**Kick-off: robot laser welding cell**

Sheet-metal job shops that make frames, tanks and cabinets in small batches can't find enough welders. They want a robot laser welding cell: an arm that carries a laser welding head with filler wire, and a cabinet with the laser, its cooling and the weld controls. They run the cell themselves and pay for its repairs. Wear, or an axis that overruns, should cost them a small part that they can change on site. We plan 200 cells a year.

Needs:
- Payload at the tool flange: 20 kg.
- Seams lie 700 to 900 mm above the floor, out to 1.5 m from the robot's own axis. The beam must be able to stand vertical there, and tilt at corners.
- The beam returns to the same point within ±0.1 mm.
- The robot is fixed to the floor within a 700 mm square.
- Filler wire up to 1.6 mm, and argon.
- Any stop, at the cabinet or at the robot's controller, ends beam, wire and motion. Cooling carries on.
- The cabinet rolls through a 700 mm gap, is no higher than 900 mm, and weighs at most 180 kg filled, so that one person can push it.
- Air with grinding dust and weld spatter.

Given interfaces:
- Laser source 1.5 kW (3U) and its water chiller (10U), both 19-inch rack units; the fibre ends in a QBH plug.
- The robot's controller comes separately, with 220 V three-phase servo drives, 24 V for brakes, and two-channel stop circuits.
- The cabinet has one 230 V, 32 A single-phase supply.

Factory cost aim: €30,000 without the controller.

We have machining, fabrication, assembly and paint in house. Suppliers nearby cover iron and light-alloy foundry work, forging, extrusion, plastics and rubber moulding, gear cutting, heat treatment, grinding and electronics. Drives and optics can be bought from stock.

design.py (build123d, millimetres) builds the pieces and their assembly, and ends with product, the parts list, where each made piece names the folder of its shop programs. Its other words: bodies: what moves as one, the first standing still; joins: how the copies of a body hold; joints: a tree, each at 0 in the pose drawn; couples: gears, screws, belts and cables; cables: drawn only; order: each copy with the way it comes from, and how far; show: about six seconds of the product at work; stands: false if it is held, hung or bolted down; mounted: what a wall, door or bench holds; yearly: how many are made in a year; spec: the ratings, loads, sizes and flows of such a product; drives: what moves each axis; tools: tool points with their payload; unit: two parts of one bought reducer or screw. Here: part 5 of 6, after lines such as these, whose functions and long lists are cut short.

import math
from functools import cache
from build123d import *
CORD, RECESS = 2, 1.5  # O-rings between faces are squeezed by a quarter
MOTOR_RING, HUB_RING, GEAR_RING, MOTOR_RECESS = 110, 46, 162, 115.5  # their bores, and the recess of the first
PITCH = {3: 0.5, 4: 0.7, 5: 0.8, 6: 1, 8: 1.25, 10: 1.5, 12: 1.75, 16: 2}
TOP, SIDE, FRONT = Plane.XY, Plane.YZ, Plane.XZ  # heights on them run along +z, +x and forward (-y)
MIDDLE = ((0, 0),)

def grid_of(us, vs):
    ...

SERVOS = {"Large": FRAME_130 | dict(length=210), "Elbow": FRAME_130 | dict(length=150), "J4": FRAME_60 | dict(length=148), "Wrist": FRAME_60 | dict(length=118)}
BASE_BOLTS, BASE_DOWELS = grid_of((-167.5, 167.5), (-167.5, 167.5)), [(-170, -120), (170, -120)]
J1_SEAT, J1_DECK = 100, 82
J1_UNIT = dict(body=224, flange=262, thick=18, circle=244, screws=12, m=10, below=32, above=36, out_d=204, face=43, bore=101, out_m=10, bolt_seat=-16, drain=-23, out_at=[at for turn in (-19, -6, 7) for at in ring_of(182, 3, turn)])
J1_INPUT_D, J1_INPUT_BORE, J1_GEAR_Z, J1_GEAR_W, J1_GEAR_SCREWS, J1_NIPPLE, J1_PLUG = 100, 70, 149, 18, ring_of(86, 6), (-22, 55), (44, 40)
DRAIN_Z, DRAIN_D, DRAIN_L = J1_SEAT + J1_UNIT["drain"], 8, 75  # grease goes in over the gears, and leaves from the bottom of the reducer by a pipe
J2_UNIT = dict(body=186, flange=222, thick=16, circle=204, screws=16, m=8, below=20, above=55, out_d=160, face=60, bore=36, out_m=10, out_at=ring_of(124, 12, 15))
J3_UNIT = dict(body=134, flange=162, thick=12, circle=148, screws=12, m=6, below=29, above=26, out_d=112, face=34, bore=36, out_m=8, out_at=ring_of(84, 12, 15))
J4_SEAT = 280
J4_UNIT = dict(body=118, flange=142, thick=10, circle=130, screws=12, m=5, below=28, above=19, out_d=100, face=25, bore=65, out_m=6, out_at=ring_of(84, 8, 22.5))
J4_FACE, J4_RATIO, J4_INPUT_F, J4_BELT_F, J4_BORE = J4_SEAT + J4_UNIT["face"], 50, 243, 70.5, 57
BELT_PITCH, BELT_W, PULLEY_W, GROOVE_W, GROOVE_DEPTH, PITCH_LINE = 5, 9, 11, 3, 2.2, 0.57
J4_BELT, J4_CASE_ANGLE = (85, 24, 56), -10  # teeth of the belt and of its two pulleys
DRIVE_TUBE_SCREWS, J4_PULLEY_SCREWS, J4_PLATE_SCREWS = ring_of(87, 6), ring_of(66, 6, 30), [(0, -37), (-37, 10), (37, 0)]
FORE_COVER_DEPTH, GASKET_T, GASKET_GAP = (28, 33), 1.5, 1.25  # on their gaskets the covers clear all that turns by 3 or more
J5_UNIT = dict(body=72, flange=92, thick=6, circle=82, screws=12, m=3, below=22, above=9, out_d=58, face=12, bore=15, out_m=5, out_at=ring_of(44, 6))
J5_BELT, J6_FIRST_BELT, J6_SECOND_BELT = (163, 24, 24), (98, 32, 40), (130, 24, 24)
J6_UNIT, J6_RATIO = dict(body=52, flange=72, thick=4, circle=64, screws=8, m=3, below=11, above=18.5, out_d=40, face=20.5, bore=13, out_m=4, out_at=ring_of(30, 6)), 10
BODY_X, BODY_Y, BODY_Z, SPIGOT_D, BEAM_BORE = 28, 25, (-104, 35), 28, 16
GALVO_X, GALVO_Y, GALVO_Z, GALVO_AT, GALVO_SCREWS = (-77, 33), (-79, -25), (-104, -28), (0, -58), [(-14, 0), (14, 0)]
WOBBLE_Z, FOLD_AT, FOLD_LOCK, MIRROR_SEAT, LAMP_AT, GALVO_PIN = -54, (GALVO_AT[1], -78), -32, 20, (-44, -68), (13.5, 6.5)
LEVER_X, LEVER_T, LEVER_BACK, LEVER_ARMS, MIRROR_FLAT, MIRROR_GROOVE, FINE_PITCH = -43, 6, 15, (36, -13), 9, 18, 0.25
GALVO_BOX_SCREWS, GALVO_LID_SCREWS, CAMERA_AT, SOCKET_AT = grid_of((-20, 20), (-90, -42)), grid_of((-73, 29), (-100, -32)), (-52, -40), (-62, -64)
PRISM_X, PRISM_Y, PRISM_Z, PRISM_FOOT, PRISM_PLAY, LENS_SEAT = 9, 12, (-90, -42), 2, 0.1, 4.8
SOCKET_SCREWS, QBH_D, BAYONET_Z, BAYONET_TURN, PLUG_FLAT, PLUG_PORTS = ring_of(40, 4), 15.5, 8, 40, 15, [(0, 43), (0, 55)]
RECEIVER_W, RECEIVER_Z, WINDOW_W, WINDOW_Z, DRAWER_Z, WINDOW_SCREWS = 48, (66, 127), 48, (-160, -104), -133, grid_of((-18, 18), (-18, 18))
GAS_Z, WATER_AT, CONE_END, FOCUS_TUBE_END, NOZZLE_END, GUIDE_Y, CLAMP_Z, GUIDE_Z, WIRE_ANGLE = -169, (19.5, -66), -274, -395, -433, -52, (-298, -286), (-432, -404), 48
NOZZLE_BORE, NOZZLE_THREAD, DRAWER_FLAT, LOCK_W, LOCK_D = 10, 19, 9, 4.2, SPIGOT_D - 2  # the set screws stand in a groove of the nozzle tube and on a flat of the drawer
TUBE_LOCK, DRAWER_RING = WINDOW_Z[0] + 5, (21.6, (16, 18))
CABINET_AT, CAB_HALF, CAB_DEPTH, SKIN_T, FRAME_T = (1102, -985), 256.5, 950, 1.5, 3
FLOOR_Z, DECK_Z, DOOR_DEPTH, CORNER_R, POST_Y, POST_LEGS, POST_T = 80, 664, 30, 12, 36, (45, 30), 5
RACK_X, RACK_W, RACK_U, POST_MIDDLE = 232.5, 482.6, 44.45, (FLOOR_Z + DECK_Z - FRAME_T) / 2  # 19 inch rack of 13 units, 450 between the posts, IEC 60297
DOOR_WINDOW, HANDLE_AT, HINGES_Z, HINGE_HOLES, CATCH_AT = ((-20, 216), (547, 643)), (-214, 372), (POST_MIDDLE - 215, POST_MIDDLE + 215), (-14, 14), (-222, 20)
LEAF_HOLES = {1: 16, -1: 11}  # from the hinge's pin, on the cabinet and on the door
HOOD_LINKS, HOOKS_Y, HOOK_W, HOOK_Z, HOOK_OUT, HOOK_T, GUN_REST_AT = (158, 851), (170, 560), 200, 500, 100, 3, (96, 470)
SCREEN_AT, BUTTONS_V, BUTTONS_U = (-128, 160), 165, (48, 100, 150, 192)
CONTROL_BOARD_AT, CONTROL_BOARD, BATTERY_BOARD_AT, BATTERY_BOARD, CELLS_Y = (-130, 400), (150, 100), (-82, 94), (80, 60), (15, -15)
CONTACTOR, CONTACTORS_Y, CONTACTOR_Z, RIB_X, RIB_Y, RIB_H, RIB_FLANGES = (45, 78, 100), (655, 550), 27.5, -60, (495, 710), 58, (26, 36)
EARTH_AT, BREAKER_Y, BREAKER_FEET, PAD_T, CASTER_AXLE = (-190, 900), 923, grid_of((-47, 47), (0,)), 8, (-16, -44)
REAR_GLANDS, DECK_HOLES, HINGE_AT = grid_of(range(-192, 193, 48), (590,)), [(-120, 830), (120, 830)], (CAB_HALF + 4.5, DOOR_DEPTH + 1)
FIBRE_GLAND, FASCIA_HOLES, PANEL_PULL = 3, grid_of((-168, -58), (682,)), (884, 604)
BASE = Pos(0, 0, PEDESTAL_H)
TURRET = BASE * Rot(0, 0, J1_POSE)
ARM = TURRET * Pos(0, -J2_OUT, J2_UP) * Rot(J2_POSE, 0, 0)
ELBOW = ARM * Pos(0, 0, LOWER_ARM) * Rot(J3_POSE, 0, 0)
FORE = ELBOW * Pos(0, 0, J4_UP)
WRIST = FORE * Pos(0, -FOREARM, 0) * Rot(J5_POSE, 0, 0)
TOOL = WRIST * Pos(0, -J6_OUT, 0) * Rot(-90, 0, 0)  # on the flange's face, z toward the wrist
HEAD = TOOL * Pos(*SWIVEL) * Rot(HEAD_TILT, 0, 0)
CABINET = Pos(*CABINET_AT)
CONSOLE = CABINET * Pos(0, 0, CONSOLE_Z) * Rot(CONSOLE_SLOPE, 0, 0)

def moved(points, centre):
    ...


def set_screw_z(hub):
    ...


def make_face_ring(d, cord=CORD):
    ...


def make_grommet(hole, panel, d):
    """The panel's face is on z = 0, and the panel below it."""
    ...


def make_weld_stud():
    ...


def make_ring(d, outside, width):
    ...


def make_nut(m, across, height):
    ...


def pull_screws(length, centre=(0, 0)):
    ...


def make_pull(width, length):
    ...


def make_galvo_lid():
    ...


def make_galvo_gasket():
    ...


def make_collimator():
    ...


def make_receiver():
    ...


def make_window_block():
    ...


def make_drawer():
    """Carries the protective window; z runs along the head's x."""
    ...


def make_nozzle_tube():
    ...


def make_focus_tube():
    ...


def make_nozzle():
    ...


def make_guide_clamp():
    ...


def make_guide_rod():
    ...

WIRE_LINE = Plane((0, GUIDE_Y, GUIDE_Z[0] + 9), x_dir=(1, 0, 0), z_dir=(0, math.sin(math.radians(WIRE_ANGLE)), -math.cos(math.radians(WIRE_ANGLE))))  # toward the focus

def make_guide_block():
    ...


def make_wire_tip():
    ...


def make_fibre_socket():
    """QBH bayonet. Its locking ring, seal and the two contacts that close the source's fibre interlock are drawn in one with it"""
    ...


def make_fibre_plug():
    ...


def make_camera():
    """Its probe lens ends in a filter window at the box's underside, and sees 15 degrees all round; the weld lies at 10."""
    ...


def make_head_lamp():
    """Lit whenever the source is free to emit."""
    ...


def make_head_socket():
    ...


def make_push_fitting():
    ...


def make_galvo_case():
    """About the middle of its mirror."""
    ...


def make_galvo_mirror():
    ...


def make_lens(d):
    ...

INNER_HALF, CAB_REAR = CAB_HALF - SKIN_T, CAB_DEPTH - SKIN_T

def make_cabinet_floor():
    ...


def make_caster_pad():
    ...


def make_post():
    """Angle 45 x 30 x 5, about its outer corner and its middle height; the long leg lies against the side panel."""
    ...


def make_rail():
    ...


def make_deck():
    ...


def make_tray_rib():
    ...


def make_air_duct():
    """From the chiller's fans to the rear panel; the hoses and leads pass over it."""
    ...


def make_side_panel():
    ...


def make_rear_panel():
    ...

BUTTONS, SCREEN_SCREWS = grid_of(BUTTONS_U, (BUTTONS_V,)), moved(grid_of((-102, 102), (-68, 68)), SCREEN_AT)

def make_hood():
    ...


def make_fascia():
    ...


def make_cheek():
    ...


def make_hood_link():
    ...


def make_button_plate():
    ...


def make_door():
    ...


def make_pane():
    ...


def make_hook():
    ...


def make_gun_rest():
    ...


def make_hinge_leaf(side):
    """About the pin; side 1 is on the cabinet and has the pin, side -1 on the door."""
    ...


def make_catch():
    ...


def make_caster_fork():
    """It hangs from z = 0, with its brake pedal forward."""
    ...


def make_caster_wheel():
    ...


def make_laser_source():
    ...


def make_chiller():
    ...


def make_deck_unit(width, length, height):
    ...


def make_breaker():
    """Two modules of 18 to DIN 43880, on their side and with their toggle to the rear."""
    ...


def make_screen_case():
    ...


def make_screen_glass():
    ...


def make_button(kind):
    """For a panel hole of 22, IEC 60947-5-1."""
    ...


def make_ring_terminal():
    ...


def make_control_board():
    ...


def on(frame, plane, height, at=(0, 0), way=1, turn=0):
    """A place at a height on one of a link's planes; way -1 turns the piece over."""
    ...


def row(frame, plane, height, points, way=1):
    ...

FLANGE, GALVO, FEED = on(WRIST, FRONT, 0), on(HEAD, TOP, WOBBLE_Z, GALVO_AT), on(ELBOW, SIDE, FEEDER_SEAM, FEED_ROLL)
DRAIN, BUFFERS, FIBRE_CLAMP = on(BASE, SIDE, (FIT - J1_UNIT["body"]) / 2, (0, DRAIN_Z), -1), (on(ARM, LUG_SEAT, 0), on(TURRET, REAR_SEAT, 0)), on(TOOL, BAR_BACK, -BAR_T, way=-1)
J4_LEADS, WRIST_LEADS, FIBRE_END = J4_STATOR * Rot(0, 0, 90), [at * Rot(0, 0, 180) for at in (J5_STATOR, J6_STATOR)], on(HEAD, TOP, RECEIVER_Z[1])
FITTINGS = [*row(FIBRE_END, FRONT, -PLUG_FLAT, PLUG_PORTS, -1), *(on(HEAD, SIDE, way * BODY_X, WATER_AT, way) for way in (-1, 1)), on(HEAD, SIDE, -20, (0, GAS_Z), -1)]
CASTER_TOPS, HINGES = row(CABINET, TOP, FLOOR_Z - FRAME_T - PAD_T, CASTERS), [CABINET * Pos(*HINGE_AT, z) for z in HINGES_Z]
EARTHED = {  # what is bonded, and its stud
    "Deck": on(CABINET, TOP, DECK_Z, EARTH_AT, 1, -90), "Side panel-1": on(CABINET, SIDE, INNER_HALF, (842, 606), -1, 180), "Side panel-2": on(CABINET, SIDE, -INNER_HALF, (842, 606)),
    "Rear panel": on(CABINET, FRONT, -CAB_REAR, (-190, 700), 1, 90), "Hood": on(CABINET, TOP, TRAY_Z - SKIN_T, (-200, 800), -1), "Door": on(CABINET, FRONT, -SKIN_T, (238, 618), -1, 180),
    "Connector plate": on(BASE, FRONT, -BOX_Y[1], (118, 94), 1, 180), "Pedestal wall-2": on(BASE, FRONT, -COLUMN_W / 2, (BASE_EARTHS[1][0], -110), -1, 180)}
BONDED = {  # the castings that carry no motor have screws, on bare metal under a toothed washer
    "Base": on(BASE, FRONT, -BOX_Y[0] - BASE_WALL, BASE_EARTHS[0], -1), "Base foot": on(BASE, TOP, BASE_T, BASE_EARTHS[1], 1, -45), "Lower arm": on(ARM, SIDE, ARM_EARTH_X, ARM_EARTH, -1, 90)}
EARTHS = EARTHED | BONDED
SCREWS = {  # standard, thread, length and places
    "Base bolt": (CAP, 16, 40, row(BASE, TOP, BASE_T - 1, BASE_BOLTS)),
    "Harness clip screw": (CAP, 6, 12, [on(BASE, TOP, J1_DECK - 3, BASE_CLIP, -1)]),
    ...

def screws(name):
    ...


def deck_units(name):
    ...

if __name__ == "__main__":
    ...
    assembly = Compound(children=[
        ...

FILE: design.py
        on(GALVO, TOP, GALVO_Z[1] - WOBBLE_Z - 5, GALVO_PIN) * make_ring(0, 3, 8),  # Galvo pin-1
        GALVO * make_galvo_case(),  # Galvo case-1
        GALVO * make_galvo_mirror(),  # Galvo mirror-1
        on(HEAD, FRONT, -GALVO_Y[0] - (GASKET_T - GASKET_GAP) / 2) * make_galvo_gasket(),  # Galvo gasket-1
        on(HEAD, FRONT, GASKET_GAP - GALVO_Y[0]) * make_galvo_lid(),  # Galvo lid-1
        on(HEAD, TOP, GALVO_Z[1], LAMP_AT) * make_head_lamp(),  # Head lamp-1
        on(HEAD, TOP, GALVO_Z[1], CAMERA_AT) * make_camera(),  # Camera-1
        on(HEAD, TOP, GALVO_Z[1], SOCKET_AT) * make_head_socket(),  # Head socket-1
        HEAD * make_collimator(),  # Collimator-1
        on(HEAD, TOP, BODY_Z[1] - 12 + LENS_SEAT, way=-1) * make_lens(20),  # Collimating lens-1
        on(HEAD, TOP, BODY_Z[1] - 12 + RECESS / 2) * make_face_ring(16),  # Collimator O-ring-1
        HEAD * make_receiver(),  # Receiver-1
        FIBRE_END * make_fibre_socket(),  # Fibre socket-1
        FIBRE_END * make_fibre_plug(),  # Fibre plug-1
        *[at * make_push_fitting() for at in FITTINGS],  # Push fitting
        HEAD * make_window_block(),  # Window block-1
        on(HEAD, TOP, WINDOW_Z[1] - LENS_SEAT) * make_lens(25),  # Focus lens-1
        on(HEAD, TOP, WINDOW_Z[1] - RECESS / 2) * make_face_ring(21),  # Lens O-ring-1
        on(HEAD, SIDE, 0, (0, DRAWER_Z)) * make_drawer(),  # Drawer-1
        on(HEAD, SIDE, sum(DRAWER_RING[1]) / 2, (0, DRAWER_Z)) * make_face_ring(21.3, 1.5),  # Drawer O-ring-1
        on(HEAD, TOP, DRAWER_Z) * make_ring(0, 17.94, 2),  # Protective window-1
        on(HEAD, TOP, DRAWER_Z + 2) * make_ring(15, 18.3, 2),  # Window ring-1
        HEAD * make_nozzle_tube(),  # Nozzle tube-1
        HEAD * make_focus_tube(),  # Focus tube-1
        HEAD * make_nozzle(),  # Nozzle-1
        HEAD * make_guide_clamp(),  # Guide clamp-1
        on(HEAD, TOP, 0, (0, GUIDE_Y)) * make_guide_rod(),  # Guide rod-1
        HEAD * make_guide_block(),  # Guide block-1
        HEAD * WIRE_LINE.location * make_wire_tip(),  # Wire tip-1
        CABINET * make_cabinet_floor(),  # Cabinet floor-1
        *[CABINET * Pos(x * INNER_HALF, y, POST_MIDDLE) * Rot(180 * (y > POST_Y), 90 - 90 * x, 90) * make_post() for x, y in grid_of((1, -1), (POST_Y, CAB_REAR))],  # Post
        *[on(CABINET, TOP, 0, (0, (POST_Y + CAB_REAR) / 2), 1, turn) * make_rail() for turn in (0, 180)],  # Rail
        CABINET * make_deck(),  # Deck-1
        *[at * make_caster_pad() for at in CASTER_TOPS],  # Caster pad
        *[at * make_caster_fork() for at in CASTER_TOPS],  # Caster fork
        *[on(at, SIDE, 0, CASTER_AXLE) * make_caster_wheel() for at in CASTER_TOPS],  # Caster wheel
        CABINET * make_chiller(),  # Chiller-1
        CABINET * make_air_duct(),  # Air duct-1
        CABINET * make_laser_source(),  # Laser source-1
        *deck_units("Power supply"),  # Power supply
        on(CABINET, TOP, DECK_Z, (0, BREAKER_Y)) * make_breaker(),  # Breaker-1
        *deck_units("Earth bar"),  # Earth bar
        *[at * make_grommet(60, FRAME_T, 52) for at in row(CABINET, TOP, DECK_Z, DECK_HOLES)],  # Deck grommet
        CABINET * make_tray_rib(),  # Tray rib-1
        *[on(CABINET, SIDE, RIB_X, (y, DECK_Z + CONTACTOR_Z), 1, 90) * make_deck_unit(*CONTACTOR) for y in CONTACTORS_Y],  # Contactor
        *deck_units("Safety relay"),  # Safety relay
        *deck_units("Chiller breaker"),  # Chiller breaker
        *deck_units("Supply breaker"),  # Supply breaker
        *deck_units("Gas valve"),  # Gas valve
        on(CABINET, TOP, DECK_Z + 8, CONTROL_BOARD_AT) * make_control_board(),  # Control board-1
        *[at * make_weld_stud() for at in EARTHED.values()],  # Earth stud
        *[on(at, TOP, 1) * make_ring_terminal() for at in EARTHS.values()],  # Earth terminal
        *[on(at, TOP, 2) * make_ring(5.1, 9.2, 1.2) for at in EARTHS.values()],  # Lock washer
        *[at * make_ring(5.3, 10, 1) for at in BONDED.values()],  # Toothed washer
        *[on(at, TOP, 3.2) * make_nut(5, 8, 4.7) for at in EARTHED.values()],  # Earth nut
        on(CABINET, TOP, FLOOR_Z, CATCH_AT) * make_catch(),  # Door catch-1
        *[on(CABINET, SIDE, x) * make_side_panel() for x in (INNER_HALF, -CAB_HALF)],  # Side panel
        *[CABINET * Pos(CAB_HALF, y, HOOK_Z) * make_hook() for y in HOOKS_Y],  # Hook
        CABINET * Pos(CAB_HALF, *GUN_REST_AT) * make_gun_rest(),  # Gun rest-1
        *[on(CABINET, SIDE, way * CAB_HALF, PANEL_PULL, way) * make_pull(26, 38) for way in (1, -1)],  # Panel pull
        on(CABINET, FRONT, -CAB_REAR) * make_rear_panel(),  # Rear panel-1
        CABINET * make_hood(),  # Hood-1
        CABINET * make_fascia(),  # Fascia-1
        *[on(CABINET, SIDE, x) * make_cheek() for x in (INNER_HALF, -CAB_HALF)],  # Cheek

        *[on(CABINET, SIDE, x, (y, DECK_Z + 15)) * make_hood_link() for x, y in grid_of((CAB_HALF, -CAB_HALF - 3), HOOD_LINKS)],  # Hood link
        on(CONSOLE, TOP, 0, SCREEN_AT) * make_screen_case(),  # Screen case-1
        on(CONSOLE, TOP, 0, SCREEN_AT) * make_screen_glass(),  # Screen glass-1
        CONSOLE * make_button_plate(),  # Button plate-1
        on(CONSOLE, TOP, SKIN_T, BUTTONS[0]) * make_button("stop"),  # Stop button-1
        on(CONSOLE, TOP, SKIN_T, BUTTONS[1]) * make_button("key"),  # Key switch-1
        *[at * make_button("push") for at in row(CONSOLE, TOP, SKIN_T, BUTTONS[2:])],  # Push button
        *[at * make_nut(22, 27, 6) for at in row(CONSOLE, TOP, -SKIN_T, BUTTONS, -1)],  # Button nut
        CABINET * make_door(),  # Door-1
        on(CABINET, FRONT, -SKIN_T - 3) * make_pane(),  # Pane-1
        on(CABINET, FRONT, 0, HANDLE_AT) * make_pull(26, 105),  # Handle-1
        *[at * make_hinge_leaf(1) for at in HINGES],  # Hinge leaf
        *[at * make_hinge_leaf(-1) for at in HINGES],  # Door leaf
        *screws("Base bolt"),  # Base bolt
        *screws("Harness clip screw"),  # Harness clip screw
        *screws("Connector plate screw"),  # Connector plate screw
        *screws("Connector screw"),  # Connector screw
        *screws("Battery board screw"),  # Battery board screw
        *screws("J1 case screw"),  # J1 case screw
        *screws("Centre gear screw"),  # Centre gear screw
        *screws("Pinion set screw"),  # Pinion set screw
        *screws("Turret bolt"),  # Turret bolt
        *screws("J1 motor screw"),  # J1 motor screw
        *screws("Grease plug"),  # Grease plug
        *screws("Earth screw"),  # Earth screw
        *screws("Buffer screw"),  # Buffer screw
        *screws("Hub clip screw"),  # Hub clip screw
        *screws("Lid screw"),  # Lid screw
        *screws("Turret cover screw"),  # Turret cover screw
        *screws("Reel bracket screw"),  # Reel bracket screw
        *screws("J2 case screw"),  # J2 case screw
        *screws("J2 motor screw"),  # J2 motor screw
        *screws("J2 draw bolt"),  # J2 draw bolt
        *screws("Shoulder bolt"),  # Shoulder bolt
        *screws("Hub cover screw"),  # Hub cover screw
        *screws("Clip screw"),  # Clip screw
        *screws("Elbow bolt"),  # Elbow bolt
        *screws("J3 case screw"),  # J3 case screw
        *screws("J3 motor screw"),  # J3 motor screw
        *screws("J3 draw bolt"),  # J3 draw bolt
        *screws("J4 case screw"),  # J4 case screw
        *screws("Drive tube screw"),  # Drive tube screw
        *screws("J4 pulley screw"),  # J4 pulley screw
        *screws("J4 motor screw"),  # J4 motor screw
        *screws("J4 plate screw"),  # J4 plate screw
        *screws("Rear plate screw"),  # Rear plate screw
        *screws("Port plate screw"),  # Port plate screw
        *screws("Forearm bolt"),  # Forearm bolt
        *screws("Tube set screw"),  # Tube set screw
        *screws("J5 case screw"),  # J5 case screw
        *screws("Wrist bolt"),  # Wrist bolt
        *screws("J5 motor screw"),  # J5 motor screw
        *screws("J5 plate screw"),  # J5 plate screw
        *screws("J6 motor screw"),  # J6 motor screw
        *screws("J6 plate screw"),  # J6 plate screw
        *screws("Bearing seat screw"),  # Bearing seat screw
        *screws("Step shaft screw"),  # Step shaft screw
        *screws("Pulley set screw"),  # Pulley set screw
        *screws("Bevel pinion screw"),  # Bevel pinion screw
        *screws("J6 case screw"),  # J6 case screw
        *screws("Cartridge screw"),  # Cartridge screw
        *screws("Retainer screw"),  # Retainer screw
        *screws("Left cover screw"),  # Left cover screw
        *screws("Right cover screw"),  # Right cover screw
        *screws("Boom screw"),  # Boom screw
        *screws("Stand screw"),  # Stand screw
        *screws("Feeder screw"),  # Feeder screw
        *screws("Wire drive screw"),  # Wire drive screw
        *screws("Feeder door screw"),  # Feeder door screw
        *screws("Feeder pull screw"),  # Feeder pull screw
        *screws("Flange screw"),  # Flange screw
        *screws("Side plate screw"),  # Side plate screw
        *screws("Gusset screw"),  # Gusset screw
        *screws("Front plate screw"),  # Front plate screw
        *screws("Cable bar screw"),  # Cable bar screw
        *screws("Fibre clamp screw"),  # Fibre clamp screw
        *screws("Receiver screw"),  # Receiver screw
        *screws("Swivel screw"),  # Swivel screw
        *screws("Galvo box screw"),  # Galvo box screw
        *screws("Galvo lid screw"),  # Galvo lid screw
        *screws("Galvo screw"),  # Galvo screw
        *screws("Fibre socket screw"),  # Fibre socket screw
        *screws("Window block screw"),  # Window block screw
        *screws("Galvo set screw"),  # Galvo set screw
        *screws("Lever set screw"),  # Lever set screw
        *screws("Head set screw"),  # Head set screw
        *screws("Guide set screw"),  # Guide set screw
        *screws("Caster screw"),  # Caster screw
        *screws("Chiller screw"),  # Chiller screw
        *screws("Source screw"),  # Source screw
        *screws("Deck screw"),  # Deck screw
        *screws("Rib screw"),  # Rib screw
        *screws("Contactor screw"),  # Contactor screw
        *screws("Control board screw"),  # Control board screw
        *screws("Catch screw"),  # Catch screw
        *screws("Panel screw"),  # Panel screw
        *screws("Panel pull screw"),  # Panel pull screw
        *screws("Rear panel screw"),  # Rear panel screw
        *screws("Hood screw"),  # Hood screw
        *screws("Screen screw"),  # Screen screw
        *screws("Hinge screw"),  # Hinge screw
        *screws("Door hinge screw"),  # Door hinge screw
        *screws("Handle screw"),  # Handle screw
    ])


# ---------------------------------------------------------------- the product
def every(names):
    """Copies from a list with commas: a name alone is its first copy, or all of a screw; 'Post*4' is four."""
    copies = []
    for name in names.split(", "):
        piece, _, count = name.partition("*")
        if name.rpartition("-")[2].isdigit():
            copies.append(name)
        else:
            copies += [f"{piece}-{k + 1}" for k in range(int(count or 0) or (len(SCREWS[name][3]) if name in SCREWS else 1))]
    return copies


def servo(name, k=1, parts=("stator", "rotor", "brake", "encoder")):
    return ", ".join(f"{name} servo {part}-{k}" for part in parts)


def span(name, first, last):
    return ", ".join(f"{name}-{k}" for k in range(first, last + 1))


def point(frame, *at):
    return [round(v, 4) for v in (frame * Pos(*at)).position]


def heading(frame, way=(0, 0, 1)):
    return [round(v, 7) for v in (frame * Pos(*way)).position - frame.position]


UP, DOWN, LEFT, RIGHT, FORWARD, BACK = (0, 0, 1), (0, 0, -1), (-1, 0, 0), (1, 0, 0), (0, -1, 0), (0, 1, 0)


def put(names, frame=None, way=UP, travel=30):
    return [{"put": [name] if name[0] == "@" else every(name)} | ({"from": heading(frame, way), "travel": travel} if frame else {}) for name in names.split("; ")]


def fasten(names, travel=0):
    """The screws that come the same way go in together."""
    steps = {}
    for copy in every(names):
        name, _, k = copy.rpartition("-")
        _, _, length, places = SCREWS[name]
        way = heading(places[int(k) - 1])
        steps.setdefault((name, *(round(v, 3) for v in way)), {"put": [], "from": way, "travel": travel or length + 2})["put"].append(copy)
    return list(steps.values())


def group(name, *steps):
    return [{"group": name, "steps": sum(steps, [])}]


def earth(name):
    """A stud welded on before coating, with its terminal, lock washer and nut."""
    k = list(EARTHED).index(name) + 1
    return put(f"Earth stud-{k}; Earth terminal-{k}; Lock washer-{k}; Earth nut-{k}", EARTHED[name], UP, 14)


def bond(name):
    """A toothed washer on the casting, then terminal, lock washer and screw."""
    k, n = list(BONDED).index(name) + 1, list(EARTHS).index(name) + 1
    return put(f"Toothed washer-{k}; Earth terminal-{n}; Lock washer-{n}", BONDED[name], UP, 8) + fasten(f"Earth screw-{k}")


def wound(name):
    return [{"put": every(name), "in_place": "wound"}]


def hinge(name, parent, moves, place, **more):
    return {"name": name, "type": "hinge", "on": parent, "moves": moves, "at": point(place, 0, 0, 0), "axis": heading(place)} | more


def thread(d, top, bottom, points=MIDDLE, male=False, pitch=None):
    return [{"male": male, "d": d, "pitch": pitch or PITCH[d], "from": [*at, top], "to": [*at, bottom]} for at in points]


def bought(name, finish, material, grams, threads=None, **more):
    return {"bought": name, "finish": finish, "material": material, "grams": grams} | ({"threads": threads} if threads else {}) | more


def servo_pieces(name, size, sold_as, grams, cap=None):
    m = SERVOS[size]
    return {f"{name} servo stator": bought(sold_as, BLACK, "steel", grams[0]), f"{name} servo rotor": bought(sold_as, "steel", "steel", grams[1], thread(m["key"], m["out"], m["out"] - 14)),
            f"{name} servo brake": bought(sold_as, BLACK, "steel", grams[2]), f"{name} servo encoder": bought(sold_as, cap or BLACK, "aluminium", grams[3])}


def reducer_pieces(joint, unit, sold_as, grams, third, threads=None):
    tapped = thread(unit["out_m"], unit["face"], unit["face"] - 2.4 * unit["out_m"], unit["out_at"])
    return {f"{joint} reducer case": bought(sold_as, "blackened steel", "steel", grams[0]), f"{joint} {third}": bought(sold_as, "steel", "steel", grams[2], threads),
            f"{joint} reducer output": bought(sold_as, "steel", "steel", grams[1], None if "bolt_seat" in unit else tapped)}


def bearing_pieces(name, sold_as, grams):
    return {f"{name} {ring} ring": bought(sold_as, "steel", "bearing steel", round(grams * share)) for ring, share in (("inner", 0.35), ("outer", 0.65))}


def pulley_piece(teeth, shaft, grams, flanges="two flanges", profile="HTD 5M", hub=True):
    z = set_screw_z(hub)
    return bought(f"timing pulley {profile}, {teeth} teeth, {flanges}, for a belt of 9, bore {shaft} with keyway", "aluminium", "aluminium", grams,
                  [{"male": False, "d": 4, "pitch": 0.7, "from": [14, 0, z], "to": [shaft / 2 + 1.8, 0, z]}])


def belt_piece(belt, profile="HTD 5M"):
    return bought(f"timing belt {profile}, {belt[0] * BELT_PITCH} long, 9 wide", "black rubber", "rubber", round(belt[0] * 0.18))


BLUE, YELLOW, BLACK, GREY, WHITE, NAVY = "#2a55a5 paint", "#e6cf2c paint", "#1c1c1e paint", "#38383a paint", "#e4e4e6 paint", "#15344a paint"
IRON, A356, S235, S355, DC01, ALU = "ductile iron", "aluminium A356", "mild steel S235", "structural steel S355", "steel DC01", "aluminium 6061-T6"
MADE = [  # material, finish and pieces
    (IRON, BLUE, "Base, Turret, Lower arm"),
    (A356, BLUE, "Elbow, Forearm, Wrist housing, Left cover, Right cover, Turret cover"),
    (S235, YELLOW, "Pedestal foot, Pedestal wall, Pedestal top"),
    (S235, BLUE, "Connector plate, Shoulder cover, Elbow cover, Rear plate"),
    (S235, GREY, "Turret lid, Port plate, Boom foot, Hood link"),
    (S355, GREY, "Boom post, Boom arm, Feeder stand, Reel bracket"),
    (S355, WHITE, "Hook, Gun rest"),
    (S355, "zinc steel", "Cable bar"),
    (S235, WHITE, "Cabinet floor, Caster pad, Post, Rail, Deck"),
    (S235, "zinc steel", "Motor plate, J4 motor plate, Tray rib"),
    (DC01, WHITE, "Feeder case, Feeder end, Feeder wall, Feeder door, Side panel, Rear panel, Hood, Fascia, Cheek, Air duct"),
    (DC01, NAVY, "Door, Button plate"),
    ("steel C45", "blackened steel", "J1 tube, Cartridge"),
    (S355, "blackened steel", "J1 stop, J3 stop"),
    ("alloy steel 42CrMo4", "nickel", "Guide rod"),
    ("case-hardening steel 16MnCr5", "steel", "Centre gear, Pinion"),
    ("alloy steel 42CrMo4", "steel", "Tool flange"),
    ("stainless steel 304", "stainless steel", "Focus tube"),
    ("aluminium 7075-T6", "aluminium", "Step pulley"),
    (ALU, "aluminium", "J4 tube, Drive tube, J4 pulley, Bearing seat, Flange plate, Side plate, Gusset, Front plate, Swivel boss, Head body, Galvo box, Galvo lid, Collimator, "
                       "Receiver, Window block, Drawer, Nozzle tube, Guide clamp, Guide block, Mirror lever"),
    ("aluminium 6063-T6", BLUE, "J2 buffer"),
    (ALU, BLUE, "Retainer"),
    ("copper", "nickel", "Nozzle"),
    ("acrylic", "#f0f0f2 plastic", "Pane"),
    ("acrylic", "clear", "Feeder pane"),
    ("FR4", "green", "Battery board, Control board"),
    ("rubber NBR", "black rubber", "Stop flap, Galvo gasket, Left gasket, Right gasket"),
]
pieces = {name: {"folder": name.lower().replace(" ", "_"), "material": material, "finish": finish} for material, finish, names in MADE for name in names.split(", ")}
pieces["Nozzle"]["threads"] = thread(16, FOCUS_TUBE_END + NOZZLE_THREAD, FOCUS_TUBE_END + 3, male=True, pitch=1)
pieces["Focus tube"]["threads"] = thread(16, FOCUS_TUBE_END, FOCUS_TUBE_END + NOZZLE_THREAD + 2, pitch=1)
pieces |= {name: {"bought": f"{standard} M{m}x{length}"} for name, (standard, m, length, _) in SCREWS.items()}
pieces |= servo_pieces("Main", "Large", "AC servo motor 220 V 3 kW, 9.55 N m, frame 130, with shaft seal, 24 V brake and 23-bit absolute encoder", (6500, 3000, 1500, 400))
pieces |= servo_pieces("J3", "Elbow", "AC servo motor 220 V 1.5 kW, 4.8 N m, frame 130, with shaft seal, 24 V brake and 23-bit absolute encoder", (3800, 1700, 1500, 400), "#8c8c8e paint")
pieces |= servo_pieces("J4", "J4", "AC servo motor 220 V 600 W, 1.9 N m, frame 60, with 24 V brake, 23-bit absolute encoder and plugged leads", (1050, 420, 380, 100))
pieces |= servo_pieces("Wrist", "Wrist", "AC servo motor 220 V 400 W, 1.27 N m, frame 60, with 24 V brake, 23-bit absolute encoder and plugged leads", (720, 300, 380, 100))
pieces |= reducer_pieces("J1", J1_UNIT, "hollow cycloidal reducer 100C, 36.75:1, through-bolt type, with main bearings and drain port", (6500, 11000, 2000), "reducer input", thread(5, J1_GEAR_Z - J1_SEAT, J1_GEAR_Z - J1_SEAT - 12, J1_GEAR_SCREWS))
pieces["J1 reducer case"]["threads"] = [{"male": False, "d": 6, "pitch": 1, "from": [-J1_UNIT["body"] / 2, 0, J1_UNIT["drain"]], "to": [-J1_UNIT["out_d"] / 2, 0, J1_UNIT["drain"]]}]
pieces |= reducer_pieces("J2", J2_UNIT, "cycloidal reducer 120E, 161:1, with main bearings and input gear", (5500, 10500, 230), "input gear")
pieces |= reducer_pieces("J3", J3_UNIT, "cycloidal reducer 42N, 126:1, with main bearings and input gear", (2400, 3900, 230), "input gear")
pieces |= reducer_pieces("J4", J4_UNIT, "large-bore strain wave reducer size 32, 50:1, with crossed roller bearing", (1400, 1400, 500), "wave generator",
                         thread(4, J4_INPUT_F - J4_SEAT, J4_INPUT_F - J4_SEAT + 8, DRIVE_TUBE_SCREWS))
pieces |= reducer_pieces("J5", J5_UNIT, "strain wave reducer size 20, 100:1, with input shaft and crossed roller bearing", (450, 480, 70), "wave generator")
pieces |= reducer_pieces("J6", J6_UNIT, "flanged planetary reducer size 50, 10:1, 14 N m, 1 arcminute, sealed, with input shaft and crossed roller bearing", (190, 220, 40), "reducer input")
pieces |= bearing_pieces("Tube bearing", "thin section ball bearing 6815-2RS C3, 75 x 95 x 10", 150) | bearing_pieces("Fork bearing", "thin section ball bearing 6815-2RS, 75 x 95 x 10", 150)
pieces |= bearing_pieces("Flange bearing", "crossed roller bearing RB5013, 50 x 80 x 13", 270) | {f"Small bearing {ring} ring": {"bought": "BEARING 6901"} for ring in ("inner", "outer")}
pieces |= {f"{joint} O-ring": bought(f"O-ring NBR {unit['body'] - 4.6:g} x 3", "black rubber", "rubber NBR", 5) for joint, unit in (("J1", J1_UNIT), ("J2", J2_UNIT), ("J3", J3_UNIT))}
pieces |= {f"{name} O-ring": {"bought": f"ORING {d}x{CORD}"} for name, d in (("Motor", MOTOR_RING), ("Hub", HUB_RING), ("Gear", GEAR_RING), ("Collimator", 16), ("Lens", 21))}
pieces |= {f"{name} grommet": bought(f"rubber grommet {size}", "black rubber", "rubber", grams, flexible=True) for name, size, grams in (
    ("Harness", "42 x 36, 4 mm panel, slit", 5), ("Port", "36 x 30, 3 mm panel, slit", 4), ("Feeder", "10 x 7.2, 1.5 mm panel", 0.5), ("Deck", "60 x 52, 3 mm panel", 9),
    ("Strut", "40 x 34, 7 mm panel, slit", 6), ("Lead", "22, 6 mm panel, split, sealing, with strain relief for leads of 8 and 6", 4))}
pieces |= {f"{name} edge guard": bought(f"rubber edge guard for a wall of 7, {length} long", "black rubber", "rubber EPDM", 16, flexible=True) for name, length in (("Shoulder", 270), ("Elbow", 245))}
BEVEL_SET, GALVO_UNIT = "case-hardened, ground and matched bevel gear set, module 1.5, 12 and 48 teeth", "galvanometer servo motor 24 V 20 W with driver and mirror"
WIRE_UNIT, CASTER, SCREEN, HINGE = "wire drive 24 V 40 W with gear motor, tacho and pressure roll", "plate caster 50 with brake, 80 kg", "touch screen 7 inch 24 V 5 W with video input and brass inserts", "butt hinge 50 x 48"
pieces |= {
    "Base dowel": {"bought": "ISO2338 12x40"}, "Wheel pin": {"bought": "ISO2338 4x6"}, "Flange pin": {"bought": "ISO2338 4x12"},
    "Swivel pin": {"bought": "ISO2338 5x16"}, "Bracket pin": {"bought": "ISO2338 4x16"}, "Galvo pin": {"bought": "ISO2338 3x8"}, "Drawer O-ring": bought("O-ring FKM 21.3 x 1.5", "black rubber", "rubber FKM", 0.2),
    "Connector": bought("supply inlet from the robot's controller: heavy connector 24B with keyed insert, 500 V 35 A", "#9a9c9e paint", "aluminium", 260),
    "Standoff": bought("hexagon standoff M3 x 8, male and female", "brass", "brass", 2, thread(3, 0, -3, male=True) + thread(3, 8, 2)),
    "J1 seal": bought("shaft seal 55 x 70 x 8", "black rubber", "rubber NBR", 18),
    "Front seal": bought("shaft seal 58 x 72 x 8", "black rubber", "rubber NBR", 18),
    "Rear seal": bought("shaft seal 50 x 62 x 7", "black rubber", "rubber NBR", 12),
    "Grease nipple": bought("grease nipple DIN 71412 M6", "zinc steel", "steel", 3, thread(6, 0, -5.5, male=True)),
    "P-clip": bought("nylon P-clip 22", "black plastic", "PA6", 4), "Harness clip": bought("nylon P-clip 45, cable clamp", "black plastic", "PA6", 8),
    "Hub clip": bought("rubber-lined steel P-clip 35, cable clamp", "black plastic", "steel", 22), "Fibre clamp": bought("rubber-lined cable clamp 6 with a long strap", "zinc steel", "steel", 28),
    "Tooling plug": bought("rubber stopper 8", "black rubber", "rubber NBR", 0.5), "Hump plug": bought("rubber stopper 11", "black rubber", "rubber NBR", 1),
    "Drain pipe": bought("grease fitting extension M6, 75 long", "zinc steel", "steel", 26, thread(6, 0, -7, male=True) + thread(6, DRAIN_L, DRAIN_L - 8)),
    "Adjuster": bought("fine adjusting screw M4 x 0.25 x 20 with ball tip and hexagon socket", "stainless steel", "stainless steel", 2, thread(4, 1.5, 20, male=True, pitch=FINE_PITCH)),
    "Cable bush": bought("split cable grommet with strain relief, for a bore of 50", "black rubber", "rubber NBR", 18),
    "Plate washer": {"bought": "ISO7089 M4"}, "Clinch nut": {"bought": "CLINCH M4"},
    "Pulley 24": pulley_piece(24, 14, 40), "J5 pulley": pulley_piece(24, 14, 38, "one flange"),
    "Pulley 32": pulley_piece(32, 14, 70, profile="5GT"), "J6 pulley": pulley_piece(24, 12, 30, "two flanges, no hub", "5GT", False),
    "J4 belt": belt_piece(J4_BELT), "J5 belt": belt_piece(J5_BELT), "J6 first belt": belt_piece(J6_FIRST_BELT, "5GT"), "J6 second belt": belt_piece(J6_SECOND_BELT, "5GT"),
    "Step shaft washer": bought("large washer ISO 7093 M5", "zinc steel", "steel", 1.5),
    "Pinion shim": bought("shim ring 52.2 x 72 for the reducer's flange, picked from 0.3 to 0.7 in steps of 0.01", "steel", "steel", 7),
    "Wheel shim": bought("shim ring 74 x 79.8, picked from 0.3 to 0.7 in steps of 0.01", "steel", "steel", 2.8),
    "Bevel pinion": bought(BEVEL_SET + ", flanged pinion", "steel", "hardened steel", 65),
    "Bevel wheel": bought(BEVEL_SET + ", wheel", "steel", "hardened steel", 290),
    "Wire drive": bought(WIRE_UNIT, "black plastic", "aluminium", 1500), "Feed roll": bought(WIRE_UNIT, "steel", "steel", 180),
    "Feeder pull": bought("pull 26 x 38 with brass inserts", "black plastic", "PA6", 8, thread(4, 0, 5.5, pull_screws(38))),
    "Panel pull": bought("pull 26 x 38 with brass inserts", "black plastic", "PA6", 8, thread(4, 0, 5.5, pull_screws(38))),
    "Handle": bought("pull 26 x 105 with brass inserts", "#d0d0d2 plastic", "PA6", 20, thread(4, 0, 5.5, pull_screws(105))),
    "Gland": bought("cable gland M20 x 1.5 with flange and an insert for its cable", "#58585a plastic", "PA6", 10, thread(20, 0, -9, male=True, pitch=1.5)),
    "Gland nut": bought("gland nut M20 x 1.5", "#58585a plastic", "PA6", 2, thread(20, 0, 5, pitch=1.5)),
    "Fibre gland": bought("split cable gland M40 x 1.5 with an insert for 6", "#58585a plastic", "PA6", 45, thread(40, 0, -12, male=True, pitch=1.5)),
    "Fibre gland nut": bought("gland nut M40 x 1.5", "#58585a plastic", "PA6", 5, thread(40, 0, 7, pitch=1.5)),
    "Roof mirror": bought("right-angle prism mirror 34 x 18, both legs coated", "chrome", "glass", 23),
    "Fold mirror": bought("laser mirror, coated, on a shank of 20", "chrome", "aluminium", 64),
    "Galvo case": bought(GALVO_UNIT, "blackened steel", "steel", 95), "Galvo mirror": bought(GALVO_UNIT, "chrome", "steel", 5),
    "Camera": bought("seam camera 24 V 2 W with video output, probe lens and laser filter, M12 mount", "aluminium", "aluminium", 105, thread(12, 0, -6, male=True)),
    "Head lamp": bought("panel lamp M8, red LED, 24 V 0.3 W", "#d8202c plastic", "PC", 2, thread(8, 0, -7, male=True)),
    "Head socket": bought("circular socket M8, 8 poles, with plug", "chrome", "brass", 14, thread(8, 0, -6, male=True)),
    "Collimating lens": bought("fused silica lens 20, f 80", "clear", "glass", 3), "Focus lens": bought("fused silica lens 25, f 360", "clear", "glass", 4),
    "Protective window": bought("fused silica window 18 x 2", "clear", "glass", 1), "Window ring": bought("retaining ring for a window of 18", "white rubber", "silicone", 0.2),
    "Fibre plug": bought("QBH end of the laser source's fibre, water cooled", "chrome", "stainless steel", 230,
                         [{"male": False, "d": 5, "pitch": PITCH[5], "from": [x, PLUG_FLAT, z], "to": [x, PLUG_FLAT - 6, z]} for x, z in PLUG_PORTS]),
    "Fibre socket": bought("QBH bayonet socket with locking ring, seal and interlock contacts", "chrome", "stainless steel", 150),
    "Push fitting": bought("push-in fitting M5 for hose 6", "chrome", "brass", 6, thread(5, 0, -4, male=True)),
    "Wire tip": bought("wire guide tube with copper tip for wire 1.6", "chrome", "copper", 24),
    "Caster fork": bought(CASTER, "blackened steel", "steel", 210), "Caster wheel": bought(CASTER, "black plastic", "PA6", 60),
    "Chiller": bought("rack water chiller 230 V 1.6 kW with side intakes, rear fans, pump and flow switch, 10U, filled", BLACK, "steel", 58000),
    "Laser source": bought("fibre laser source 1.5 kW, 230 V 4.8 kW, water cooled, with two-channel interlock, 3U", BLACK, "steel", 38000),
    "Power supply": bought("enclosed power supply 230 V to 24 V 6.5 A, fused", "aluminium", "aluminium", 480),
    "Breaker": bought("circuit breaker 2 poles 230 V 32 A with 30 mA residual current trip", "white plastic", "PA6", 240),
    "Chiller breaker": bought("circuit breaker 2 poles 230 V C10", "white plastic", "PA6", 220), "Supply breaker": bought("circuit breaker 2 poles 230 V C4", "white plastic", "PA6", 220),
    "Safety relay": bought("safety relay 24 V 2.5 W, two channels with cross-fault detection and monitored reset, five guided contacts of 6 A, category 4", "#e6cf2c plastic", "PA6", 210),
    "Earth bar": bought("earth terminal bar, 10 ways", "brass", "brass", 70),
    "Contactor": bought("contactor 40 A for any mounting position, with mirror contact, coil 24 V 3 W with suppressor", "#58585a plastic", "PA6", 380),
    "Gas valve": bought("solenoid valve 24 V 5 W for argon", "black plastic", "brass", 160),
    "Earth terminal": bought("ring terminal M5 for 6 mm2", "brass", "copper", 2), "Earth nut": {"bought": "ISO4032 M5"},
    "Earth stud": bought("earthing weld stud M5 x 12 with a contact flange of 13, copper plated", "copper", "mild steel S235", 2.5, thread(5, 2, 12, male=True)),
    "Lock washer": bought("spring lock washer M5, DIN 127 B, 5.1 x 9.2 x 1.2", "zinc steel", "spring steel", 0.4),
    "Toothed washer": bought("toothed contact washer M5, 5.3 x 10 x 1", "zinc steel", "spring steel", 0.4),
    "Door catch": bought("magnetic catch 40 N", "black plastic", "PA6", 18),
    "Screen case": bought(SCREEN, "black plastic", "ABS", 520, thread(4, 0, 5, moved(SCREEN_SCREWS, (-SCREEN_AT[0], -SCREEN_AT[1])))), "Screen glass": bought(SCREEN, "#1a56b0 plastic", "glass", 50),
    "Stop button": bought("emergency stop button 22, two opening contacts 24 V 6 A", "#d8202c plastic", "PA6", 60, thread(22, 0, -14, male=True, pitch=1)),
    "Key switch": bought("key switch 22, off, on and sprung reset, four contacts 24 V 6 A", "black plastic", "PA6", 70, thread(22, 0, -14, male=True, pitch=1)),
    "Push button": bought("push button 22, 24 V 6 A, with LED lamp", "black plastic", "PA6", 35, thread(22, 0, -14, male=True, pitch=1)),
    "Button nut": bought("panel nut M22 x 1", "chrome", "brass", 8, thread(22, 0, 6, pitch=1)),
    "Hinge leaf": bought(HINGE, BLACK, "zinc", 35),
    "Door leaf": bought(HINGE, BLACK, "zinc", 32, [{"male": False, "d": 4, "pitch": 0.7, "from": [-4.5, -LEAF_HOLES[-1], z], "to": [0, -LEAF_HOLES[-1], z]} for z in HINGE_HOLES]),
}

STILL = ("stator", "brake", "encoder")
bodies = {name: every(copies) if copies else [] for name, copies in {
    "base": "Pedestal foot",
    "turret": f"Turret, J1 reducer output, Turret bolt, J1 tube, {servo('Main', 1, STILL)}, J1 motor screw, {servo('Main', 2, STILL)}, J2 motor screw, Grease nipple-1, Turret lid, Lid screw, "
              "Turret cover, Turret cover screw, Reel bracket, Reel bracket screw, J2 reducer case, J2 O-ring, J2 case screw, Cable bush, Harness grommet, Gear O-ring, Motor O-ring*2, "
              "Grease plug-1, Grease plug-2, P-clip-4, Clip screw-4, J2 buffer-2, Buffer screw-2",
    "lower arm": "Lower arm, J2 reducer output, Shoulder bolt, J3 reducer output, Elbow bolt, Grease nipple-2, Grease nipple-3, Shoulder cover, Elbow cover, Hub cover screw, P-clip*2, Clip screw*2, "
                 "J2 buffer-1, Buffer screw-1, J3 stop, Hub O-ring*2, Shoulder edge guard, Elbow edge guard, Hub clip*2, Hub clip screw, Toothed washer-3, Earth terminal-11, Lock washer-11, Earth screw-3",
    "elbow": f"Elbow, J3 reducer case, J3 O-ring, J3 case screw, {servo('J3', 1, STILL)}, J3 motor screw, J4 reducer case, J4 case screw, Tube bearing outer ring, {servo('J4', 1, STILL)}, "
             "J4 motor plate, J4 motor screw, J4 plate screw, J4 belt, Rear plate, Rear plate screw, Port plate, Port plate screw, Boom foot, Boom post, Boom arm, Boom screw, Feeder stand, "
             "Stand screw, Feeder case, Feeder end*2, Feeder wall, Feeder screw, Wire drive, Wire drive screw, Feeder door, Feeder door screw, Feeder pull, Feeder pull screw, Gland*2, Gland nut*2, "
             "Feeder pane, Feeder grommet, Clinch nut*6, Port grommet, Strut grommet, Motor O-ring-3, Grease plug-3, Plate washer*3",
    "forearm": f"Forearm, J4 reducer output, Forearm bolt, J4 tube, Tube set screw, J5 reducer case, J5 case screw, {servo('Wrist', 1, STILL)}, {servo('Wrist', 2, STILL)}, Motor plate*2, "
               "J5 motor screw, J5 plate screw, J6 motor screw, J6 plate screw, J5 belt, J6 first belt, J6 second belt, Bearing seat, Bearing seat screw, Small bearing outer ring*2, "
               f"Fork bearing outer ring, Left cover, Left cover screw, Right cover, Right cover screw, {span('Plate washer', 4, 9)}, Left gasket, Right gasket, Lead grommet*2, Tooling plug*4, Hump plug*2",
    "wrist": "Wrist housing, J5 reducer output, Wrist bolt, Cartridge, Cartridge screw, Fork bearing inner ring, J6 reducer case, J6 case screw, Flange bearing outer ring, "
             "Pinion shim, Wheel shim, Retainer, Retainer screw, Front seal, Rear seal, Grease nipple-4, Grease plug-5",
    "flange": "Tool flange, Bevel wheel, Wheel pin*2, Flange bearing inner ring, Flange pin, Flange plate, Flange screw, Side plate, Side plate screw, Gusset, Gusset screw, Front plate, "
              "Front plate screw, Cable bar, Cable bar screw, Swivel boss, Swivel screw, Head body, Roof mirror, Galvo box, Galvo box screw, Fold mirror, Galvo case, Galvo set screw, Galvo lid, "
              "Galvo lid screw, Camera, Head socket, Collimator, Collimating lens, Receiver, Fibre plug, Push fitting*5, Window block, Window block screw, Focus lens, Drawer, Protective window, Window ring, "
              "Nozzle tube, Focus tube, Nozzle, Head set screw, Guide clamp, Guide rod, Guide block, Wire tip, Guide set screw, Swivel pin*4, Bracket pin*2, Galvo screw, Galvo gasket, Head lamp, "
              "Fibre socket, Fibre socket screw, Collimator O-ring, Lens O-ring, Drawer O-ring, Mirror lever, Lever set screw, Adjuster*2, Galvo pin, Receiver screw, Fibre clamp, Fibre clamp screw",
    "J1 input": "J1 reducer input, Centre gear, Centre gear screw, J1 seal",
    "J1 rotor": "Main servo rotor-1, Pinion, Pinion set screw",
    "J2 rotor": "Main servo rotor-2, J2 input gear, J2 draw bolt",
    "J3 rotor": "J3 servo rotor, J3 input gear, J3 draw bolt",
    "J4 input": "J4 wave generator, Drive tube, Drive tube screw, Tube bearing inner ring, J4 pulley, J4 pulley screw",
    "J4 rotor": "J4 servo rotor, Pulley 24-1, Pulley set screw-1",
    "J5 input": "J5 wave generator, J5 pulley, Pulley set screw-3",
    "J5 rotor": "Wrist servo rotor-1, Pulley 24-2, Pulley set screw-2",
    "J6 pinion": "Bevel pinion, Bevel pinion screw, J6 reducer output",
    "J6 input": "J6 reducer input, J6 pulley, Pulley set screw-5",
    "J6 step": "Step pulley, Step shaft washer, Step shaft screw, Small bearing inner ring*2",
    "J6 rotor": "Wrist servo rotor-2, Pulley 32, Pulley set screw-4",
    "feed roll": "Feed roll",
    "galvo": "Galvo mirror",
    "door": "Door, Pane, Handle, Handle screw, Door leaf*2, Door hinge screw, Earth stud-6, Earth terminal-6, Lock washer-6, Earth nut-6",
}.items()}

joins = [[a, b, kind] for kind, first, second in (
    ("weld", "Pedestal wall*2", "Pedestal foot, Pedestal top"), ("weld", "Pedestal wall-1", "Pedestal wall-2"), ("weld", "Boom post", "Boom foot, Boom arm"),
    ("weld", "Feeder case", "Feeder end*2"), ("weld", "Feeder wall", "Feeder end*2, Feeder case"), ("weld", "Post*4", "Cabinet floor, Deck"), ("weld", "Caster pad*4, Air duct", "Cabinet floor"), ("weld", "Rail-1", "Post-1, Post-2"),
    ("weld", "Rail-2", "Post-3, Post-4"), ("weld", "Side panel-1", "Hook*2, Gun rest"), ("weld", "Hood", "Cheek*2, Fascia"), ("weld", "Fascia", "Cheek*2"),
    ("press", "Base dowel*2", "Pedestal top"), ("press", "J1 tube", "Turret"), ("press", "J1 seal", "Centre gear"), ("press", "Front seal", "Retainer"), ("press", "Rear seal", "Wrist housing"),
    ("press", "Tube bearing outer ring", "Elbow"), ("press", "Fork bearing inner ring", "Cartridge"),
    ("press", "Wheel pin*2", "Bevel wheel"), ("press", "Flange pin", "Flange plate"), ("press", "Flange bearing inner ring", "Tool flange"), ("press", "Window ring", "Drawer"),
    ("press", "J1 stop", "Base, Stop flap"), ("press", "J3 stop", "Lower arm"), ("press", "Swivel pin*4", "Swivel boss"), ("press", "Bracket pin*2", "Side plate"),
    ("press", "Tooling plug*4, Hump plug*2, Lead grommet*2", "Forearm"), ("press", "Galvo pin", "Galvo box"),
    ("press", "Cable bush", "J1 tube"), ("press", "Clinch nut*6", "Feeder wall"), ("press", span("Clinch nut", 7, 14), "Deck"),
    *[("weld", f"Earth stud-{k}", name) for k, name in enumerate(EARTHED, 1)],
    ("glue", "Roof mirror", "Head body"),
    ("glue", "Pane", "Door"), ("glue", "Feeder pane", "Feeder door"),  # with elastic glue
) for a in every(first) for b in every(second)]

# In service the J1 motor is lifted 26 and tilted out to the rear, under J2's. The wrist's belts are changed under their covers; the J4 belt runs round the
# cables of the wrist, which are unplugged and drawn back for it. The harness is pulled in before the covers go on, and is no step here
order = sum([
    group("base", put("Base"), [{"put": every("Harness clip"), "path": [[0, -30, 0], [0, 0, -100]]}], fasten("Harness clip screw"), put("J1 stop; Stop flap", BASE, UP, 120),
          group("J1 reducer", put("J1 reducer case, J1 reducer output, J1 reducer input"), wound("J1 O-ring")), put("@J1 reducer; Centre gear; J1 seal", BASE, UP, 120),
          put("Drain pipe", DRAIN, UP, 80), fasten("Grease plug-4"), bond("Base"), bond("Base foot"),
          fasten("J1 case screw, Centre gear screw"), group("turret", put("Turret"), put("J1 tube", BASE, UP, 150)), put("Gear O-ring; @turret; Cable bush", BASE, UP, 150), fasten("Turret bolt", 180)),
    put("Pedestal foot"), put("Pedestal wall-1; Pedestal wall-2; Pedestal top; Base dowel*2; P-clip-3", BASE, UP, 450), fasten("Clip screw-3"), earth("Pedestal wall-2"), put("@base", BASE, UP, 450),
    [{"put": [f"Base bolt-{k}"], "path": [[0, 0, 45], [math.copysign(120, x), 0, 0]]} for k, (x, _) in enumerate(BASE_BOLTS, 1)], put("Grease nipple-1", BASE, UP, 10), fasten("Grease plug-1, Grease plug-2"),
    group("J1 motor", put(servo("Main", 1)), put("Motor O-ring-1, Pinion", BASE, DOWN, 60), fasten("Pinion set screw")), put("@J1 motor", BASE, UP, 400), fasten("J1 motor screw"),
    group("J2 reducer", put("J2 reducer case, J2 reducer output"), wound("J2 O-ring")), put("@J2 reducer", TURRET, LEFT, 100), fasten("J2 case screw"),
    group("J2 motor", put(servo("Main", 2)), put("Motor O-ring-2, J2 input gear", TURRET, LEFT, 70), fasten("J2 draw bolt")), put("@J2 motor", TURRET, RIGHT, 120), fasten("J2 motor screw"),
    put("Hub O-ring-1; Lower arm", ARM, LEFT, 60), fasten("Shoulder bolt"), put("J2 buffer-1", BUFFERS[0]), put("J2 buffer-2", BUFFERS[1]), fasten("Buffer screw", 45),
    bond("Lower arm"), wound("Shoulder edge guard, Elbow edge guard"), put("Hub O-ring-2, J3 stop", ARM, RIGHT, 40),
    group("elbow", put("Elbow"), fasten("Grease plug-3"),
          group("J3 reducer", put("J3 reducer case, J3 reducer output"), wound("J3 O-ring")), put("@J3 reducer", ELBOW, LEFT, 60), fasten("J3 case screw"),
          group("J3 motor", put(servo("J3")), put("Motor O-ring-3, J3 input gear", ELBOW, LEFT, 70), fasten("J3 draw bolt")), put("@J3 motor", ELBOW, RIGHT, 130), fasten("J3 motor screw"),
          group("J4 reducer", put("J4 reducer case, J4 reducer output, J4 wave generator"), put("Drive tube", ELBOW, BACK), fasten("Drive tube screw")),
          put("@J4 reducer", ELBOW, FORWARD, 240), fasten("J4 case screw"), put("Tube bearing inner ring, Tube bearing outer ring; J4 pulley", ELBOW, BACK, 60), fasten("J4 pulley screw"),
          group("J4 motor", put(servo("J4")), put("J4 motor plate", ELBOW, BACK, 40), fasten("J4 motor screw"), put("Pulley 24-1", ELBOW, BACK), fasten("Pulley set screw-1")),
          put("@J4 motor; Plate washer*3", ELBOW, BACK, 210), fasten("J4 plate screw"), wound("J4 belt"), put("Rear plate", ELBOW, UP, 150), fasten("Rear plate screw"),
          put("Port plate; Port grommet", ELBOW, RIGHT), fasten("Port plate screw"), put("Strut grommet", ELBOW, LEFT, 12)),
    put("@elbow", ARM, RIGHT, 80), fasten("Elbow bolt"), put("Grease nipple-2, Grease nipple-3; Shoulder cover, Elbow cover, P-clip*2", ARM, LEFT, 50), fasten("Hub cover screw, Clip screw*2"),
    put("Hub clip*2", ARM, LEFT), fasten("Hub clip screw"),
    put("Forearm", FORE, FORWARD), fasten("Forearm bolt"), put("J4 tube", FORE, BACK, 280), fasten("Tube set screw"),
    put("Hump plug*2", FORE, FORWARD, 12), put("Tooling plug*2", FORE, LEFT, 20), put("Tooling plug-3, Tooling plug-4", FORE, RIGHT, 20), put("Lead grommet*2", FORE, DOWN, 12),
    put("Wrist housing", FORE, FORWARD, 130), put("Grease nipple-4", WRIST, DOWN, 10), fasten("Grease plug-5"), put("J5 reducer case, J5 reducer output, J5 wave generator", FORE, LEFT, 50), fasten("J5 case screw, Wrist bolt"),
    group("flange", put("Tool flange"), group("retainer", put("Retainer"), put("Front seal", WRIST, FORWARD)),
          put("@retainer; Flange bearing inner ring, Flange bearing outer ring; Bevel wheel", WRIST, BACK, 130), put("Wheel pin-1", FLANGE, FORWARD, 12), put("Wheel pin-2", FLANGE, BACK, 12)),
    put("Wheel shim; @flange", WRIST, FORWARD, 130), fasten("Retainer screw"), put("Rear seal", WRIST, BACK, 15),
    group("cartridge", put("Cartridge"), put("Fork bearing inner ring, Fork bearing outer ring", FORE, LEFT)), put("@cartridge", FORE, RIGHT), fasten("Cartridge screw"),
    group("J6 reducer", put("J6 reducer case, J6 reducer output, J6 reducer input"), put("Pinion shim; Bevel pinion", FORE, LEFT), fasten("Bevel pinion screw")),
    put("@J6 reducer", FORE, RIGHT, 60), fasten("J6 case screw"), put("J6 pulley", FORE, RIGHT), fasten("Pulley set screw-5"),
    group("step", put("Bearing seat"), put("Small bearing inner ring-1, Small bearing outer ring-1", FORE, LEFT), put("Small bearing inner ring-2, Small bearing outer ring-2; Step pulley", FORE, RIGHT),
          put("Step shaft washer", FORE, LEFT), fasten("Step shaft screw")),
    put("@step", FORE, RIGHT, 50), fasten("Bearing seat screw"),
    group("J6 motor", put(servo("Wrist", 2)), put("Motor plate-2", FORE, RIGHT, 40), fasten("J6 motor screw"), put("Pulley 32", FORE, RIGHT), fasten("Pulley set screw-4")),
    put("@J6 motor; " + span("Plate washer", 7, 9), FORE, RIGHT, 150), fasten("J6 plate screw"), wound("J6 first belt"), wound("J6 second belt"),
    group("J5 motor", put(servo("Wrist", 1)), put("Motor plate-1", FORE, LEFT, 40), fasten("J5 motor screw"), put("Pulley 24-2", FORE, LEFT), fasten("Pulley set screw-2")),
    put("@J5 motor; " + span("Plate washer", 4, 6), FORE, LEFT, 150), fasten("J5 plate screw"), put("J5 pulley", FORE, LEFT), fasten("Pulley set screw-3"), wound("J5 belt"),
    put("Left gasket; Left cover", FORE, LEFT, 40), put("Right gasket; Right cover", FORE, RIGHT, 40), fasten("Left cover screw, Right cover screw"),
    group("lid", put("Turret lid"), put("P-clip-4", BASE, UP, 10), fasten("Clip screw-4")), put("@lid", TURRET, UP, 10), put("Turret cover; Harness grommet", TURRET, LEFT), put("Reel bracket", TURRET, RIGHT), fasten("Lid screw, Turret cover screw, Reel bracket screw"),
    group("connector plate", put("Connector plate"), earth("Connector plate"), put("Connector*2", BASE, BACK), fasten("Connector screw"), put("Standoff*4; Battery board", BASE, FORWARD), fasten("Battery board screw")),
    put("@connector plate", BASE, BACK), fasten("Connector plate screw"),
    group("boom", put("Boom foot"), put("Boom post; Boom arm", ELBOW)), put("@boom", ELBOW), fasten("Boom screw"), put("Feeder stand", ELBOW, RIGHT), fasten("Stand screw"),
    group("feeder", group("wall", put("Feeder wall"), put("Clinch nut*4", ELBOW, LEFT, 5), put(span("Clinch nut", 5, 6), ELBOW, DOWN, 5)),
          put("Feeder case"), put("@wall; Feeder end-1", ELBOW, FORWARD, 250), put("Feeder end-2", ELBOW, BACK), put("Feeder grommet", ELBOW, DOWN, 10)),
    put("@feeder", ELBOW), fasten("Feeder screw", 200),
    put("Gland-1, Gland nut-2", ELBOW, FORWARD, 10), put("Gland-2, Gland nut-1", ELBOW, BACK, 10), put("Wire drive, Feed roll", ELBOW, RIGHT, 150), fasten("Wire drive screw"),
    group("feeder door", put("Feeder door"), put("Feeder pane", ELBOW, LEFT, 10), put("Feeder pull", ELBOW, RIGHT), fasten("Feeder pull screw")), put("@feeder door", ELBOW, RIGHT, 90), fasten("Feeder door screw"),

    group("head", put("Head body"), put("Roof mirror; Galvo box", HEAD, FORWARD, 60), fasten("Galvo box screw"), put("Mirror lever", HEAD, FORWARD, 45), put("Fold mirror", HEAD, LEFT, 90),
          fasten("Galvo set screw, Lever set screw"), put("Adjuster*2", HEAD, BACK, 22), put("Galvo pin; Galvo case, Galvo mirror", HEAD, UP, 40), fasten("Galvo screw"), put("Galvo gasket; Galvo lid", HEAD, FORWARD), fasten("Galvo lid screw"), put("Camera, Head socket, Head lamp", HEAD, UP, 80),
          group("collimator", put("Collimator"), put("Collimating lens; Collimator O-ring", HEAD, DOWN)), put("@collimator; Receiver", HEAD), fasten("Receiver screw", 105), put("Fibre socket", HEAD), fasten("Fibre socket screw"),
          [put("Fibre plug", HEAD, UP, 45)[0] | {"turn": {"at": point(FIBRE_END, 0, 0, 0), "axis": heading(HEAD), "angle": BAYONET_TURN}}],
          put("Push fitting*2", HEAD, BACK), put("Push fitting-3", HEAD, LEFT), put("Push fitting-4", HEAD, RIGHT),
          group("window block", put("Window block"), put("Focus lens; Lens O-ring", HEAD)), put("@window block", HEAD, DOWN), fasten("Window block screw"),
          group("drawer", put("Drawer"), wound("Drawer O-ring"), put("Protective window; Window ring", HEAD)), put("@drawer", HEAD, RIGHT, 50), put("Nozzle tube; Focus tube; Guide clamp; Nozzle", HEAD, DOWN, 130),
          put("Push fitting-5", HEAD, LEFT), put("Guide rod; Guide block", HEAD, DOWN, 40), put("Wire tip", HEAD * WIRE_LINE.location, DOWN, 80), fasten("Head set screw, Guide set screw"),
          group("boss", put("Swivel boss"), put("Swivel pin*2", HEAD, LEFT), put("Swivel pin-3, Swivel pin-4", HEAD, RIGHT)), group("side plate", put("Side plate"), put("Bracket pin*2", TOOL)),
          put("@boss; @side plate", HEAD, RIGHT), fasten("Swivel screw"), put("Flange plate; Flange pin", TOOL), fasten("Side plate screw"), put("Gusset", TOOL, RIGHT), fasten("Gusset screw"),
          put("Front plate; Cable bar", TOOL, FORWARD), fasten("Front plate screw, Cable bar screw"), put("Fibre clamp", FIBRE_CLAMP, UP, 10), fasten("Fibre clamp screw")),
    put("@head", TOOL, DOWN, 20), fasten("Flange screw"),
